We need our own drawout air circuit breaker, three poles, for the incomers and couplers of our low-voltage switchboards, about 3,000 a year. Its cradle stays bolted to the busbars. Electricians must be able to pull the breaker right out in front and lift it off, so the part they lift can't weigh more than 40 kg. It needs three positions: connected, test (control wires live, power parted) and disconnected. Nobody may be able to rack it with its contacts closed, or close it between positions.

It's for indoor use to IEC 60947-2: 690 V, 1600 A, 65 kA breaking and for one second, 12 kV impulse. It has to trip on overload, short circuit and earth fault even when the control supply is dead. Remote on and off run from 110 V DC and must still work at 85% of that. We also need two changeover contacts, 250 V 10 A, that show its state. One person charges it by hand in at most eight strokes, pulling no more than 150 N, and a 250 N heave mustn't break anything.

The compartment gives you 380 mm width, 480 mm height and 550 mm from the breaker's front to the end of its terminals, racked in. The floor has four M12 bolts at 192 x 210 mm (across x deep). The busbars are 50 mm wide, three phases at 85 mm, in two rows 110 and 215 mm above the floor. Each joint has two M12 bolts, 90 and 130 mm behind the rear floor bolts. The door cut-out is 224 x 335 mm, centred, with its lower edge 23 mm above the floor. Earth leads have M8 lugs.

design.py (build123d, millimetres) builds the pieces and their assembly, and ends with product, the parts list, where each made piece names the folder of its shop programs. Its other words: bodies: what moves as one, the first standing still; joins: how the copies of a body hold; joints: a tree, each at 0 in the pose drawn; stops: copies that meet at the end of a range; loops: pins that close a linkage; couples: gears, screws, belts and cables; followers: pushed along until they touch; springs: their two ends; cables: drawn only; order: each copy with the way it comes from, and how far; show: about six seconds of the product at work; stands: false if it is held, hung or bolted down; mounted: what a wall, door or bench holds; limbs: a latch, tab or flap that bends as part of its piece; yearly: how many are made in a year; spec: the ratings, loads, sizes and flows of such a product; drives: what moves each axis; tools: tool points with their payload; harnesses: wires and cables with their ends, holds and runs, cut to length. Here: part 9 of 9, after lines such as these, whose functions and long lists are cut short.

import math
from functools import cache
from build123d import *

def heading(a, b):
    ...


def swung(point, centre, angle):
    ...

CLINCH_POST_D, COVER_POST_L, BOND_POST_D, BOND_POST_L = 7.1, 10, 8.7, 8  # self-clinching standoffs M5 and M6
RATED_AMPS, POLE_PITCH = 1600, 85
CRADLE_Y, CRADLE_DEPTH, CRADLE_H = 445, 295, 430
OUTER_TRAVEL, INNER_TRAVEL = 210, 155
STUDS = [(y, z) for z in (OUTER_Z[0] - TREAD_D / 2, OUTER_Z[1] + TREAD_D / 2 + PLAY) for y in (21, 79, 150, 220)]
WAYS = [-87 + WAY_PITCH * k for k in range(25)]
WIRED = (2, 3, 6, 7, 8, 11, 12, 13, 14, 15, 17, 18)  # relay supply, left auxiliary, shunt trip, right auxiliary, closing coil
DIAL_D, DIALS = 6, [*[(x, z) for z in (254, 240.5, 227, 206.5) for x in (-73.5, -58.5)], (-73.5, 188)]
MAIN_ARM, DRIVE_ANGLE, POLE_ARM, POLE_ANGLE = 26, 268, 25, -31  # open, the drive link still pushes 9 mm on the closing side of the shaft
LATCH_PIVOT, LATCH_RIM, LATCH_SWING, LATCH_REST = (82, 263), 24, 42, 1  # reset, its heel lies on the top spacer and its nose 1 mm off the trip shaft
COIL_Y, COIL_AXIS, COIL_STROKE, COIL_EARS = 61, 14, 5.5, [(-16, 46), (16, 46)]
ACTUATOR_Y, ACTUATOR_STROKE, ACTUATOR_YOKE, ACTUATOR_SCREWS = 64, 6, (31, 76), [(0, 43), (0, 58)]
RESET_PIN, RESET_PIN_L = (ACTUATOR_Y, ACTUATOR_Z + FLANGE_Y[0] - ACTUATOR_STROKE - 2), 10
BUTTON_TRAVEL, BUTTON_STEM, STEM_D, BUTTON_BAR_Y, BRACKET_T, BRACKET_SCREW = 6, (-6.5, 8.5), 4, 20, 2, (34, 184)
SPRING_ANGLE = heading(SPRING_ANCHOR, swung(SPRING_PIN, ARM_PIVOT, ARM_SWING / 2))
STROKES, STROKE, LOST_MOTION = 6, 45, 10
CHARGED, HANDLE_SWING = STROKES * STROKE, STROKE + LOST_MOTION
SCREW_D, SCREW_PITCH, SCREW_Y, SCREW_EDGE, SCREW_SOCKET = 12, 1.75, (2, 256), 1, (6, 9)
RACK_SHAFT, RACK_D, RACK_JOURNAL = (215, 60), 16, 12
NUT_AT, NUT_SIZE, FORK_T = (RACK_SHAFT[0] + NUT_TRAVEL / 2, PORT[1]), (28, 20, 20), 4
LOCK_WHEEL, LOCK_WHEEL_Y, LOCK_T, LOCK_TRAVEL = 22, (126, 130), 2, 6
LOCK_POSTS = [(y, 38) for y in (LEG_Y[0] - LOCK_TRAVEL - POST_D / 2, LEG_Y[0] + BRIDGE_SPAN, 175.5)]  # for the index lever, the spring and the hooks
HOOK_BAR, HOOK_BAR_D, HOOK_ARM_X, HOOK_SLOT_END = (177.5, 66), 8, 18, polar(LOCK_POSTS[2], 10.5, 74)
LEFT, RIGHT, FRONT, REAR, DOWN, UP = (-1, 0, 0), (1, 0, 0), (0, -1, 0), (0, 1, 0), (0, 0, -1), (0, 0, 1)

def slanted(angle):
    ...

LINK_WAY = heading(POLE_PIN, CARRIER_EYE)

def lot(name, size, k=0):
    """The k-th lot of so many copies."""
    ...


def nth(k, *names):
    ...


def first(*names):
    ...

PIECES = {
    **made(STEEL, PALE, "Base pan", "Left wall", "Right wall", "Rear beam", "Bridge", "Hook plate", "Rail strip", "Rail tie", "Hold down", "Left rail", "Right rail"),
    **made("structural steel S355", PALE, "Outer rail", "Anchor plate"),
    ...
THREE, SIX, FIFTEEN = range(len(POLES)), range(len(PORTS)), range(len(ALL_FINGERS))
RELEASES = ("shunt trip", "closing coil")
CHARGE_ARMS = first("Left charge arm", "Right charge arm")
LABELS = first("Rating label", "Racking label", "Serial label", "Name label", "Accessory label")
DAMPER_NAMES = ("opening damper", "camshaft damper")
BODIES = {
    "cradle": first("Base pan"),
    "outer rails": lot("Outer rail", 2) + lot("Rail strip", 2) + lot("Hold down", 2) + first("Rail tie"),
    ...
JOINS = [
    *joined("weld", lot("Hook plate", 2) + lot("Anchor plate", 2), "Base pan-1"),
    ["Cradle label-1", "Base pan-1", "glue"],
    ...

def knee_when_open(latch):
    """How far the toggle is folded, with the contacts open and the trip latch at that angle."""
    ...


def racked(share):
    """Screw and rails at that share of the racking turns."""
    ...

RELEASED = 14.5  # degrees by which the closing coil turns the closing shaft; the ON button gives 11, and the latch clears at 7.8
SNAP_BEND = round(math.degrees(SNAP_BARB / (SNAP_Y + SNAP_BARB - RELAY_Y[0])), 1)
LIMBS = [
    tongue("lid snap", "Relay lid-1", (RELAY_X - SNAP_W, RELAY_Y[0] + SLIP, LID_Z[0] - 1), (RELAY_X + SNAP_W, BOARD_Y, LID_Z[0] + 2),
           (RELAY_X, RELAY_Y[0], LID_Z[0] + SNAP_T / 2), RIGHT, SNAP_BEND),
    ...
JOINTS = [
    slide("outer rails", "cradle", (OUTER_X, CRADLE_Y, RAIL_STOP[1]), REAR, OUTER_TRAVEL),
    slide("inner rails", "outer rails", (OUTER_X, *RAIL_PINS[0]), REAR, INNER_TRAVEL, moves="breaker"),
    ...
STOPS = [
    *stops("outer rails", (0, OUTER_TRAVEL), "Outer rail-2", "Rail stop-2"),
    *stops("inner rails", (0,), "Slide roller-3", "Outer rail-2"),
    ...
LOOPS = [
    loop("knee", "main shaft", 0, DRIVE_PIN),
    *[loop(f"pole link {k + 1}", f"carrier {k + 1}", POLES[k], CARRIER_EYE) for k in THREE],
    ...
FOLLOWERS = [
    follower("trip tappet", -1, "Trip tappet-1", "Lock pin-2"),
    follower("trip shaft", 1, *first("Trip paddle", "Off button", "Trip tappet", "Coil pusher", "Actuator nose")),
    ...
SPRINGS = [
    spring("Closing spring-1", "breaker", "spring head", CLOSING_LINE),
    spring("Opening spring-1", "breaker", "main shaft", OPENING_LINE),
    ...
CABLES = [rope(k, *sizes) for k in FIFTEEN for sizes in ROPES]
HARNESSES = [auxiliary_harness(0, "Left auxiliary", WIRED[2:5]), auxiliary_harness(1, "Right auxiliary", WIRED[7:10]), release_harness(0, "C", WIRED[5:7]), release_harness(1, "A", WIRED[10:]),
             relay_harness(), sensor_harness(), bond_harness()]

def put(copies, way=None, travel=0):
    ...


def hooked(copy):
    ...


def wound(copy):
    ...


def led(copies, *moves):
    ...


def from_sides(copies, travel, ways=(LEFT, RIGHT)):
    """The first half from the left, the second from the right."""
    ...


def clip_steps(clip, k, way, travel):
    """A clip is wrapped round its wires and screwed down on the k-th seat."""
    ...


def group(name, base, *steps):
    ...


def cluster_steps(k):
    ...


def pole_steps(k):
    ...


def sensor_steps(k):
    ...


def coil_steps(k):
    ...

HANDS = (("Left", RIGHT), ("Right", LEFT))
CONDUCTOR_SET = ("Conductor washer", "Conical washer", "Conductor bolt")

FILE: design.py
CRADLE_ORDER = [
    *[group(f"{hand} side", f"{hand} wall-1", *[put(lot(name, count, k), way, 30) for name, count in (("Rail roller", len(STUDS)), ("Rail stud", len(STUDS)), ("Rail catch", 1), ("Catch screw", 2))])
      for k, (hand, way) in enumerate(HANDS)],
    group("rails", "Rail tie-1", *from_sides(lot("Outer rail", 2), 10), *from_sides(lot("Rail strip", 2), 10), *from_sides(lot("Hold down", 2), 10, (RIGHT, LEFT)), *from_sides(lot("Rail pin", 4), 20),
          *[led(copies, (way, 11), (FRONT, 100)) for k, (hand, way) in enumerate(HANDS) for copies in (lot("Slide roller", 2, k), f"{hand} rail-1")]),
    *[cluster_steps(k) for k in SIX],
    group("main terminals", "Rear base-1", put(lot("Terminal", 6), REAR, 80),  # the terminals stand in the base's mould
          put(lot("Base insert", 6), REAR, 120), put("Shutter insert-1", FRONT, 70), *[put(f"@cluster {k + 1}", FRONT, 40) for k in SIX],
          *[led(lot("Cheek bush", 12, k), (way, 4), (FRONT, 70)) for k, way in enumerate((LEFT, RIGHT))],
          *[led(lot("Cheek screw", 12, k)[row::2], (way, 11), (FRONT, 70)) for row in (1, 0) for k, way in enumerate((LEFT, RIGHT))],  # the rear row first, for the spanner
          put("Rear beam-1", REAR, 40), put(lot("Base screw", 6)[1::2], REAR, 100)),
    group("control terminals", "Terminal block-1", put(lot("Terminal strip", len(WAYS)), FRONT, 60), put(lot("Terminal screw", 2 * len(WAYS)), FRONT, 20), put("Marker plate-1", FRONT, 20),
          put("Terminal guard-1", FRONT, 20), put(lot("Guard screw", 4), FRONT, 20), put("Bridge-1", REAR, 50), put(lot("Block screw", 3), REAR, 30))]

BREAKER_ORDER = [
    *[step for k in THREE for step in pole_steps(k) + sensor_steps(k)], *coil_steps(0), *coil_steps(1),
    group("actuator coil", "Actuator bobbin-1", wound("Actuator winding-1"), put("Actuator core-1", UP, 20)),
    group("trip actuator", "Actuator yoke-1", put("Actuator magnet-1", RIGHT, 30), put("@actuator coil", RIGHT, 30),
          *[put(f"Actuator {name}-1", DOWN, 45) for name in ("tube", "spring", "plunger", "nose")]),
    group("rear half", "Rear case-1", put(lot("Sensor insert", 6), REAR, 40), put(lot("Chute insert", 3, 1), UP, 30), *from_sides(lot("Side insert", 4)[1::2], 30),
          *[put(f"@line conductor {k + 1}", FRONT, 130) for k in THREE], *[put(lot(name, 6), REAR, 80) for name in CONDUCTOR_SET]),
    group("poles", "Front case-1", put(lot("End insert", 4), FRONT, 60),  # these inserts stand in the case's mould
          put(lot("Chute insert", 3), UP, 30), put(lot("Mechanism insert", 4) + lot("Cover insert", 4), FRONT, 60),
          *from_sides(lot("Side insert", 4)[::2], 30), *from_sides(lot("Stud insert", 2), 30), *from_sides(lot("Locating stud", 2), 30), led(lot("Link shutter", 3), (UP, 24), (REAR, 60)),
          *[{**led(f"@moving contact {k + 1}", (REAR, 0.8), (slanted(LINK_WAY), 30), (REAR, 60)), "aside": {f"Link shutter-{k + 1}": [0, 0, 0.33]}} for k in THREE],
          put("@rear half", REAR, 130), *[put(lot(name, 6, 1), REAR, 80) for name in CONDUCTOR_SET], put(lot("Case nut", 6) + lot("Top nut", 2), FRONT, 60),
          put(lot("Case washer", 6) + lot("Ledge washer", 2) + lot("Top washer", 2), REAR, 140), put(lot("Case bolt", 6) + lot("Ledge stud", 2) + lot("Top bolt", 2), REAR, 230),
          put(lot("Ledge washer", 2, 1), FRONT, 20), put(lot("Case nut", 2, 3), FRONT, 20), put(lot("Case nut", 2, 4), REAR, 40),
          *[put(f"@current sensor {k + 1}", REAR, 70) for k in THREE], put(lot("Sensor screw", 6), REAR, 70), *[put(f"@arc chute {k + 1}", UP, 110) for k in THREE], put(lot("Chute screw", 6), UP, 30),
          put(first("Lead clip", "Bundle clip"), FRONT, 60), put(lot("Clip screw", 2), FRONT, 60), put(lot("Pulse board", 2), FRONT, 60), put(lot("Pulse board screw", 4), FRONT, 60)),
    group("welded shaft", "Main shaft-1", *[put(copy, LEFT, 120) for copy in ("Shaft lever-3", "Damper lever-1", "Shaft lever-2", "Shaft lever-1")],
          *[put(f"Shaft lever-{n}", RIGHT, 120) for n in (4, 5, 6)]),
    *[group(f"{hand} bearing", nth(k, "End bearing"), put(nth(k, "End bush"), way, 20)) for k, (hand, way) in enumerate(HANDS)],
    group("rocker", "Closing pawl-1", put("Long post-3", LEFT, 30), put("Release paddle-1", LEFT, 30), put("Pivot stud-7", LEFT, 30)),
    group("closing release", "Closing shaft-1", put("Release lever-1", LEFT, 40), put("Spring post-5", LEFT, 40), put("@rocker", LEFT, 40)),
    group("pinned latch", "Closing latch-1", put(first("Flag pin", "Ready pin"), LEFT, 10), put("Latch post-2", RIGHT, 10)),
    group("links", "Toggle link-1", put(lot("Toggle pin", 2), RIGHT, 10), put("Trip latch-1", RIGHT, 20), put(["Spring post-4", "Reset peg-1"], LEFT, 20),
          put("Drive link-1", RIGHT, 20), put("Toggle link-2", RIGHT, 10)),
    group("reset", "Reset lever-1", put("Reset pin-1", RIGHT, 10)),
    group("spring strut", "Spring foot-1", put("Closing spring-1", slanted(SPRING_ANGLE), 70), put("Spring head-1", slanted(SPRING_ANGLE), 70), put("Cage screw-1", slanted(SPRING_ANGLE), 115)),
    *[group(f"riveted arm {k + 1}", CHARGE_ARMS[k], put(nth(k, "Cam roller"), way, 10), put(nth(k, "Roller stud"), way, 20)) for k, way in enumerate((LEFT, RIGHT))],
    group("arm", "@riveted arm 1", put(first("Push pin", "Head pin"), RIGHT, 10), put("Spring roller-1", RIGHT, 50), put("@riveted arm 2", RIGHT, 20),
          put("@spring strut", slanted(SPRING_ANGLE + 180), 120)),
    group("camshaft", "Camshaft-1", put("Charging cam-1", LEFT, 30)),
    group("holding wheel", "Ratchet wheel-1", put("Latch roller-1", LEFT, 10), put("Pivot stud-3", LEFT, 20)),
    *[group(name, nth(k, "Damper block"), put(nth(k, "Damper body", "Damper rod"), UP, 50), put(nth(k, "Damper nut"), UP, 70)) for k, name in enumerate(DAMPER_NAMES)],
    *[group(f"{hand} cheek", f"{hand} plate-1", put(nth(k, "Camshaft bush", "Spring post", "Plate grommet"), way, 20), put(nth(k, "Needle cup", "Needle cage"), way, 20),
            *[put("@shunt trip", LEFT, 20), put(lot("Coil screw", 2), LEFT, 40)] * k,
            put(nth(k, "Auxiliary switch", "Switch plunger"), way, 30), put(lot("Switch screw", 2, k), way, 40),
            *[step for n in (2 * k, 2 * k + 1) for step in clip_steps(f"Wire clip-{n + 1}", n, way, 40)]) for k, (hand, way) in enumerate(HANDS)],
    group("outer cheek", "Outer plate-1", put(["Spring post-3", "Latch post-1", "Latch stop-1"], LEFT, 20), put(nth(3, "Needle cup", "Needle cage"), LEFT, 20),
          put("Handle stop-1", RIGHT, 20), put("Pawl-1", LEFT, 20), put("Pivot stud-1", LEFT, 20),
          put("Pawl post-1", LEFT, 20), hooked("Return spring-4")),
    group("lever", "Handle lever-1", put("Long post-2", LEFT, 20), put("Pawl-2", LEFT, 20), put("Pivot stud-2", LEFT, 20), put("Pawl post-2", LEFT, 20), hooked("Return spring-5")),
    group("relay circuit", "Relay board-1", put(first("Display", "Test socket"), FRONT, 10), *[put(nth(k, "Setting pot", "Setting dial"), FRONT, 20) for k in range(len(DIALS))]),
    group("relay", "Relay case-1", put(first("Keypad", "Reset key"), REAR, 60), put("@relay circuit", REAR, 60), put(lot("Board screw", 4), REAR, 60), put(first("Display bezel", "Setting plate"), FRONT, 10),
          put(lot("Setting screw", 2), FRONT, 10), put("Relay lid-1", FRONT, 15), *from_sides(lot("Lid pin", 2), 12)),
    group("buttons", "Front bracket-1", put(lot("Relay nut", 3) + lot("Wire clip nut", 2) + first("Grommet"), REAR, 10), put(lot("Button spring", 2), FRONT, 10),
          put(first("Off button", "On button"), FRONT, 40), put(lot("Button retainer", 2), REAR, 30)),
    group("mechanism", "@Left cheek", *[put(f"@{name}", LEFT, 10) for name in DAMPER_NAMES], put("Brake post-1", LEFT, 10), put(lot("Damper screw", 5), RIGHT, 40),
          put(lot("Spacer", 4) + lot("Frame pin", 5) + first("Indication shaft", "Long post", "Plunger stop"), RIGHT, 30),
          put([f"Left plate screw-{n}" for n in (1, 2, 4)], LEFT, 20),
          *[put(copy, RIGHT, 110) for copy in ("Flag link-1", "Latch sleeve-1", "@reset", "Reset spring-1", "@trip actuator")], put(lot("Actuator screw", 2), LEFT, 40),
          put("@camshaft", RIGHT, 150), put("State flag-1", RIGHT, 110),
          put(["@links", "@arm", "Trip tappet-1"], RIGHT, 140),
          put("Latch sleeve-2", RIGHT, 110), put("Trip shaft-1", RIGHT, 120), put("Trip paddle-1", FRONT, 70), put(lot("Paddle screw", 2), FRONT, 40),
          hooked("Return spring-1"), hooked("Latch spring-1"),
          put("Charging cam-2", RIGHT, 90), put("Tappet sleeve-1", RIGHT, 110), put("@Right cheek", RIGHT, 110), put(nth(2, "Needle cup", "Needle cage"), RIGHT, 90),
          put(lot("Standoff", 3) + first("Right plate screw", "Release stop", "Charge flag") + ["Pawl post-3"], RIGHT, 90), put("Pivot stud-6", RIGHT, 90),
          put("@welded shaft", REAR, 60), led("Drive pin-1", (LEFT, 47), (REAR, 60)), *[put(copy, slanted(DRIVE_ANGLE), 12) for copy in lot("Drive pin clip", 3)],
          put("Bar clip-1", DOWN, 50), put("Interlock bar-1", RIGHT, 20.5), put("Bar clip-2", DOWN, 50), put("Opening pin-1", RIGHT, 60),
          *[put(copy, slanted(DRIVE_ANGLE), 12) for copy in lot("Opening pin clip", 3)],
          put("@closing release", RIGHT, 90), hooked("Return spring-2"), hooked("Return spring-6"),
          put("Latch clip-1", FRONT, 40), put("@pinned latch", RIGHT, 80), put("Latch clip-2", FRONT, 40),
          put("@holding wheel", RIGHT, 50), put("Wheel sleeve-1", RIGHT, 40),
          put("@outer cheek", RIGHT, 50), put(lot("Outer plate screw", 2), RIGHT, 40), hooked("Return spring-3"), put("Handle spring-1", RIGHT, 40), put("Ratchet wheel-2", RIGHT, 30),
          put("@lever", RIGHT, 30), put("Camshaft clip-1", FRONT, 70), put("Handle grip-1", FRONT, 60), put(lot("Grip pin", 2), RIGHT, 30),
          put("Brake cam-1", LEFT, 60), put("Camshaft clip-2", FRONT, 70), put("Brake lever-1", LEFT, 60), put("Brake clip-1", DOWN, 110), *from_sides(["@Left bearing", "@Right bearing"], 20)),
    group("cranks", "Racking shaft-1", *from_sides(lot("Racking fork", 2), 160), *from_sides(lot("Racking crank", 2), 40), *from_sides(lot("Crank pin", 2), 40)),
    group("riveted lock", "Lock plate-1", put(lot("Lock pin", 2), LEFT, 10)),
    group("hook drive", "Hook bar-1", put("Hook arm-1", RIGHT, 110)),
    group("racking drive", "Racking floor-1", *[put(copy, UP, 60) for copy in first("Screw bracket", "Thrust block", "Racking stay")], put("Earth standoff-1", DOWN, 20),
          led(lot("Cover standoff", 2), (REAR, COVER_POST_L), (UP, 40)), put("Position pointer-1", UP, 40), led("Pivot stud-4", (LEFT, 15), (UP, 40)),
          *[put(copies, UP, 40) for copies in ("Index spring-1", "Index lever-1", lot("Index washer", 2))], led("Pivot stud-5", (RIGHT, 14), (UP, 40)),
          put("@riveted lock", FRONT, 80), led(lot("Lock post", 3), (RIGHT, 25), (UP, 40)), hooked("Return spring-7"),
          put(first("Lock wheel", "Thrust collar"), UP, 40), put("Racking screw-1", FRONT, 250), put("Thrust collar-2", REAR, 90), put("Racking nut-1", REAR, 40), put("Thrust collar-3", REAR, 20),
          put(lot("Collar pin", 4), UP, 30), *from_sides(first("Index pin", "Nut pin"), 30),
          {**put("@cranks", UP, 70), "turn": {"at": [0, *NUT_AT], "axis": list(RIGHT), "angle": 90 - heading(NUT_AT, RACK_SHAFT)}},
          led("@hook drive", (slanted(heading(LOCK_POSTS[2], HOOK_SLOT_END)), 8), (UP, 40)), *from_sides(lot("Holding hook", 2), 20), *from_sides(lot("Racking side", 2), 10),
          *[step for name in ("Floor washer", "Floor screw") for step in from_sides(lot(name, 4), 10, (RIGHT, LEFT))],
          *[put(copy, UP, 80) for copy in nth(1, "Earth lug", "Earth lock washer", "Earth screw")]),
    group("control plug", "Plug block-1", put(lot("Plug leaf", len(WIRED)), REAR, 90)),
    group("cover", "Front cover-1", put(LABELS[:-1], FRONT, 10), put(LABELS[-1], LEFT, 40)),
    group("drawout unit", "@poles", put(lot("Bearing half", 2), FRONT, 60), put("@mechanism", FRONT, 80), put(lot("Mechanism bolt", 4), FRONT, 170),
          *[step for left, right in (lot("Bearing half", 2, 1), lot("Bearing cap", 2)) for step in (put(left, FRONT, 140), led(right, (FRONT, 12), (UP, 48), (RIGHT, 40), (FRONT, 130)))],
          put(lot("Bearing washer", 4), REAR, 140), put(lot("Bearing bolt", 4), REAR, 230), *[led(lot("End bolt", 2, k), (FRONT, 40), (way, 50)) for k, way in enumerate((LEFT, RIGHT))],
          led("Link pin-1", (RIGHT, 21.3), (FRONT, 2), (DOWN, 30), (FRONT, 12), (DOWN, 170)), led("Link pin-2", (LEFT, 21.3), (DOWN, 18), (FRONT, 1.5), (RIGHT, 21.3), (DOWN, 180)),
          led("Link pin-3", (LEFT, 21.3), (FRONT, 2), (UP, 32), (FRONT, 12), (UP, 8), (FRONT, 150)),
          *[led(f"Link pin clip-{n}", (DOWN, 30), (FRONT, 2), (way, 10), (FRONT, 25), (DOWN, 170)) for n, way in ((1, RIGHT), (3, LEFT))], led("Link pin clip-2", (DOWN, 30), (FRONT, 1.5), (DOWN, 170)),
          put("@closing coil", RIGHT, 20), put(lot("Coil screw", 2, 1), RIGHT, 40),
          hooked("Opening spring-1"), put("@control plug", UP, 30), put(lot("Plug screw", 2), FRONT, 130), *clip_steps("Wire clip-5", 4, RIGHT, 40), *clip_steps("Wire clip-6", 5, RIGHT, 40),
          put("@buttons", FRONT, 60), put(["Left plate screw-3", "Bracket screw-1"], LEFT, 90), *clip_steps("Supply clip-1", 6, FRONT, 60), *clip_steps("Bundle clip-2", 7, FRONT, 60),
          put("Plug hood-1", FRONT, 80), put(lot("Hood screw", 2), FRONT, 90), put("@relay", FRONT, 60), put(lot("Relay screw", 3), FRONT, 60),
          put("@racking drive", DOWN, 80), *from_sides(lot("Side screw", 4), 30),
          *[put(copy, LEFT, 40) for copy in first("Earth lug", "Earth lock washer", "Earth screw")], put("@cover", FRONT, 130), put(lot("Cover screw", 2) + lot("Lower cover screw", 2), FRONT, 130))]

ORDER = [
    *CRADLE_ORDER, *BREAKER_ORDER,
    put("Base pan-1"), put(lot("Hook plate", 2) + lot("Anchor plate", 2), UP, 50), put("Cradle label-1", UP, 50),
    put("Earth spring-1", UP, 50), *[put(lot(f"Earth spring {name}", 2), UP, 60) for name in ("washer", "lock washer", "screw")],
    put("@Left side", LEFT, 30), put("@Right side", RIGHT, 30), *from_sides(lot("Side lug", 2), 20), *from_sides(lot("Pan screw", 4), 40), *from_sides(lot("Pan nut", 4), 20, (RIGHT, LEFT)),
    led("@main terminals", (UP, 30), (REAR, 80)), put(lot("Base screw", 6)[::2], REAR, 100), put("@control terminals", UP, 80), *from_sides(lot("Wall screw", 12), 40),
    put(lot("Earth washer", 2), UP, 20), put(lot("Earth bolt washer", 2), UP, 20), put(lot("Earth bolt", 2), UP, 30), put(lot("Earth nut", 2), DOWN, 8),
    put("@rails", FRONT, 100), *from_sides(lot("Rail stop", 2), 40), put("@drawout unit", UP, 200)]



def move(seconds, joints):
    return {"move": joints, "seconds": seconds}


def stroke_left(latch):
    """How far out the reset pin leaves the actuator's plunger, with the trip latch at that angle."""
    return max(0, ACTUATOR_STROKE + RESET_PIN[1] - swung(RESET_PIN, LATCH_PIVOT, latch)[1])


TRIP_PATH = [(-3, 0.8), (-12, 1.4), (-21, 4.2), (-27, 7.7), (-33, 12.9), (-38, 19), (-LATCH_SWING, knee_when_open(-LATCH_SWING))]
SHOW = [
    *[step for k in range(STROKES) for step in (move(0.03, {"handle": LOST_MOTION}), move(0.16, {"handle": HANDLE_SWING, "camshaft": STROKE * (k + 1)}), move(0.12, {"handle": 0}))],
    move(0.2, {"off button": BUTTON_TRAVEL}),
    *[move(0.03, {"trip latch": latch, "knee": knee}) for latch, knee in TRIP_PATH],
    *[move(0.03, {"trip latch": latch, "knee": knee_when_open(latch)}) for latch in (-41, -39, -36, -31, -25, -17, -8, LATCH_REST)],
    move(0.1, {"off button": 0}),
    move(0.7, {"inner rails": INNER_TRAVEL, "lid snap": SNAP_BEND}),
    move(0.7, {**racked(0), "relay lid": -100}),
    move(0.4, {"lock plate": LOCK_TRAVEL, "relay lid": 0}),
    *[{**move(0.07, racked((k + 1) / 12)), "steady": True} for k in range(12)],
    move(0.15, {"lock plate": 0, "lid snap": 0}),
    move(0.2, {"on button": BUTTON_TRAVEL, "closing coil": COIL_STROKE, "closing shaft": -RELEASED}),
    move(0.1, {"trip latch": 0, "knee": 0}),
    move(0.05, {"camshaft": CHARGED + 12}),
    move(0.05, {"camshaft": 360}),
    move(0.05, {"closing shaft": 0}),
    move(0.3, {"on button": 0, "closing coil": 0}),
    move(0.1, {"trip actuator": ACTUATOR_STROKE, "shunt trip": COIL_STROKE}),
    *[move(0.03, {"trip latch": latch, "knee": knee, "trip actuator": stroke_left(latch)}) for latch, knee in TRIP_PATH]]

product = {
    "name": "drawout air circuit breaker",
    "yearly": 3000,
    "pieces": PIECES,
    "bodies": BODIES,
    "joins": JOINS,
    "joints": JOINTS,
    "limbs": LIMBS,
    "stops": STOPS,
    "loops": LOOPS,
    "couples": [{"follows": "racking nut", "drive": "racking screw", "ratio": SCREW_PITCH / 360, "between": first("Racking nut", "Racking screw")}],
    "followers": FOLLOWERS,
    "springs": SPRINGS,
    "cables": CABLES,
    "harnesses": HARNESSES,
    "drives": [{"joint": "trip actuator", "by": first("Actuator winding", "Actuator plunger"), "rated": 61, "peak": 86, "speed": 1000, "brake": False},  # the force is its spring's, which the winding lets go
               *[{"joint": name, "by": nth(k, "Release winding", "Coil plunger"), "rated": 45, "peak": 75, "speed": 400, "brake": False} for k, name in enumerate(RELEASES)]],
    "tools": [],  # it carries no work
    "order": ORDER,
    "show": SHOW,
    "stands": False,
    "mounted": first("Base pan"),
    "spec": {
        "size": [340, 852, CRADLE_H],
        "grams": 60000,
        "volts": 690, "amps": RATED_AMPS, "hz": 50, "ka": 65, "bil_kv": 12, "watts_lost": 300, "cooling": "AN", "ip": 20,
        "mates": [*[[terminal, "bar end 50"] for terminal in lot("Terminal", 6)], ["Earth bolt-1", "stud M8"]],
        "swap": {"pull": list(FRONT), "grip": "Right rail-1", "release": "lock plate", "live": False, "tools": True},
        "work": [{"drive": "off button", "by": "finger", "out": "trip shaft", "travel": 16}, {"drive": "on button", "by": "finger", "out": "release paddle", "travel": 12}],
        "loads": [{"joint": "handle", "newtons": 250}]},
}
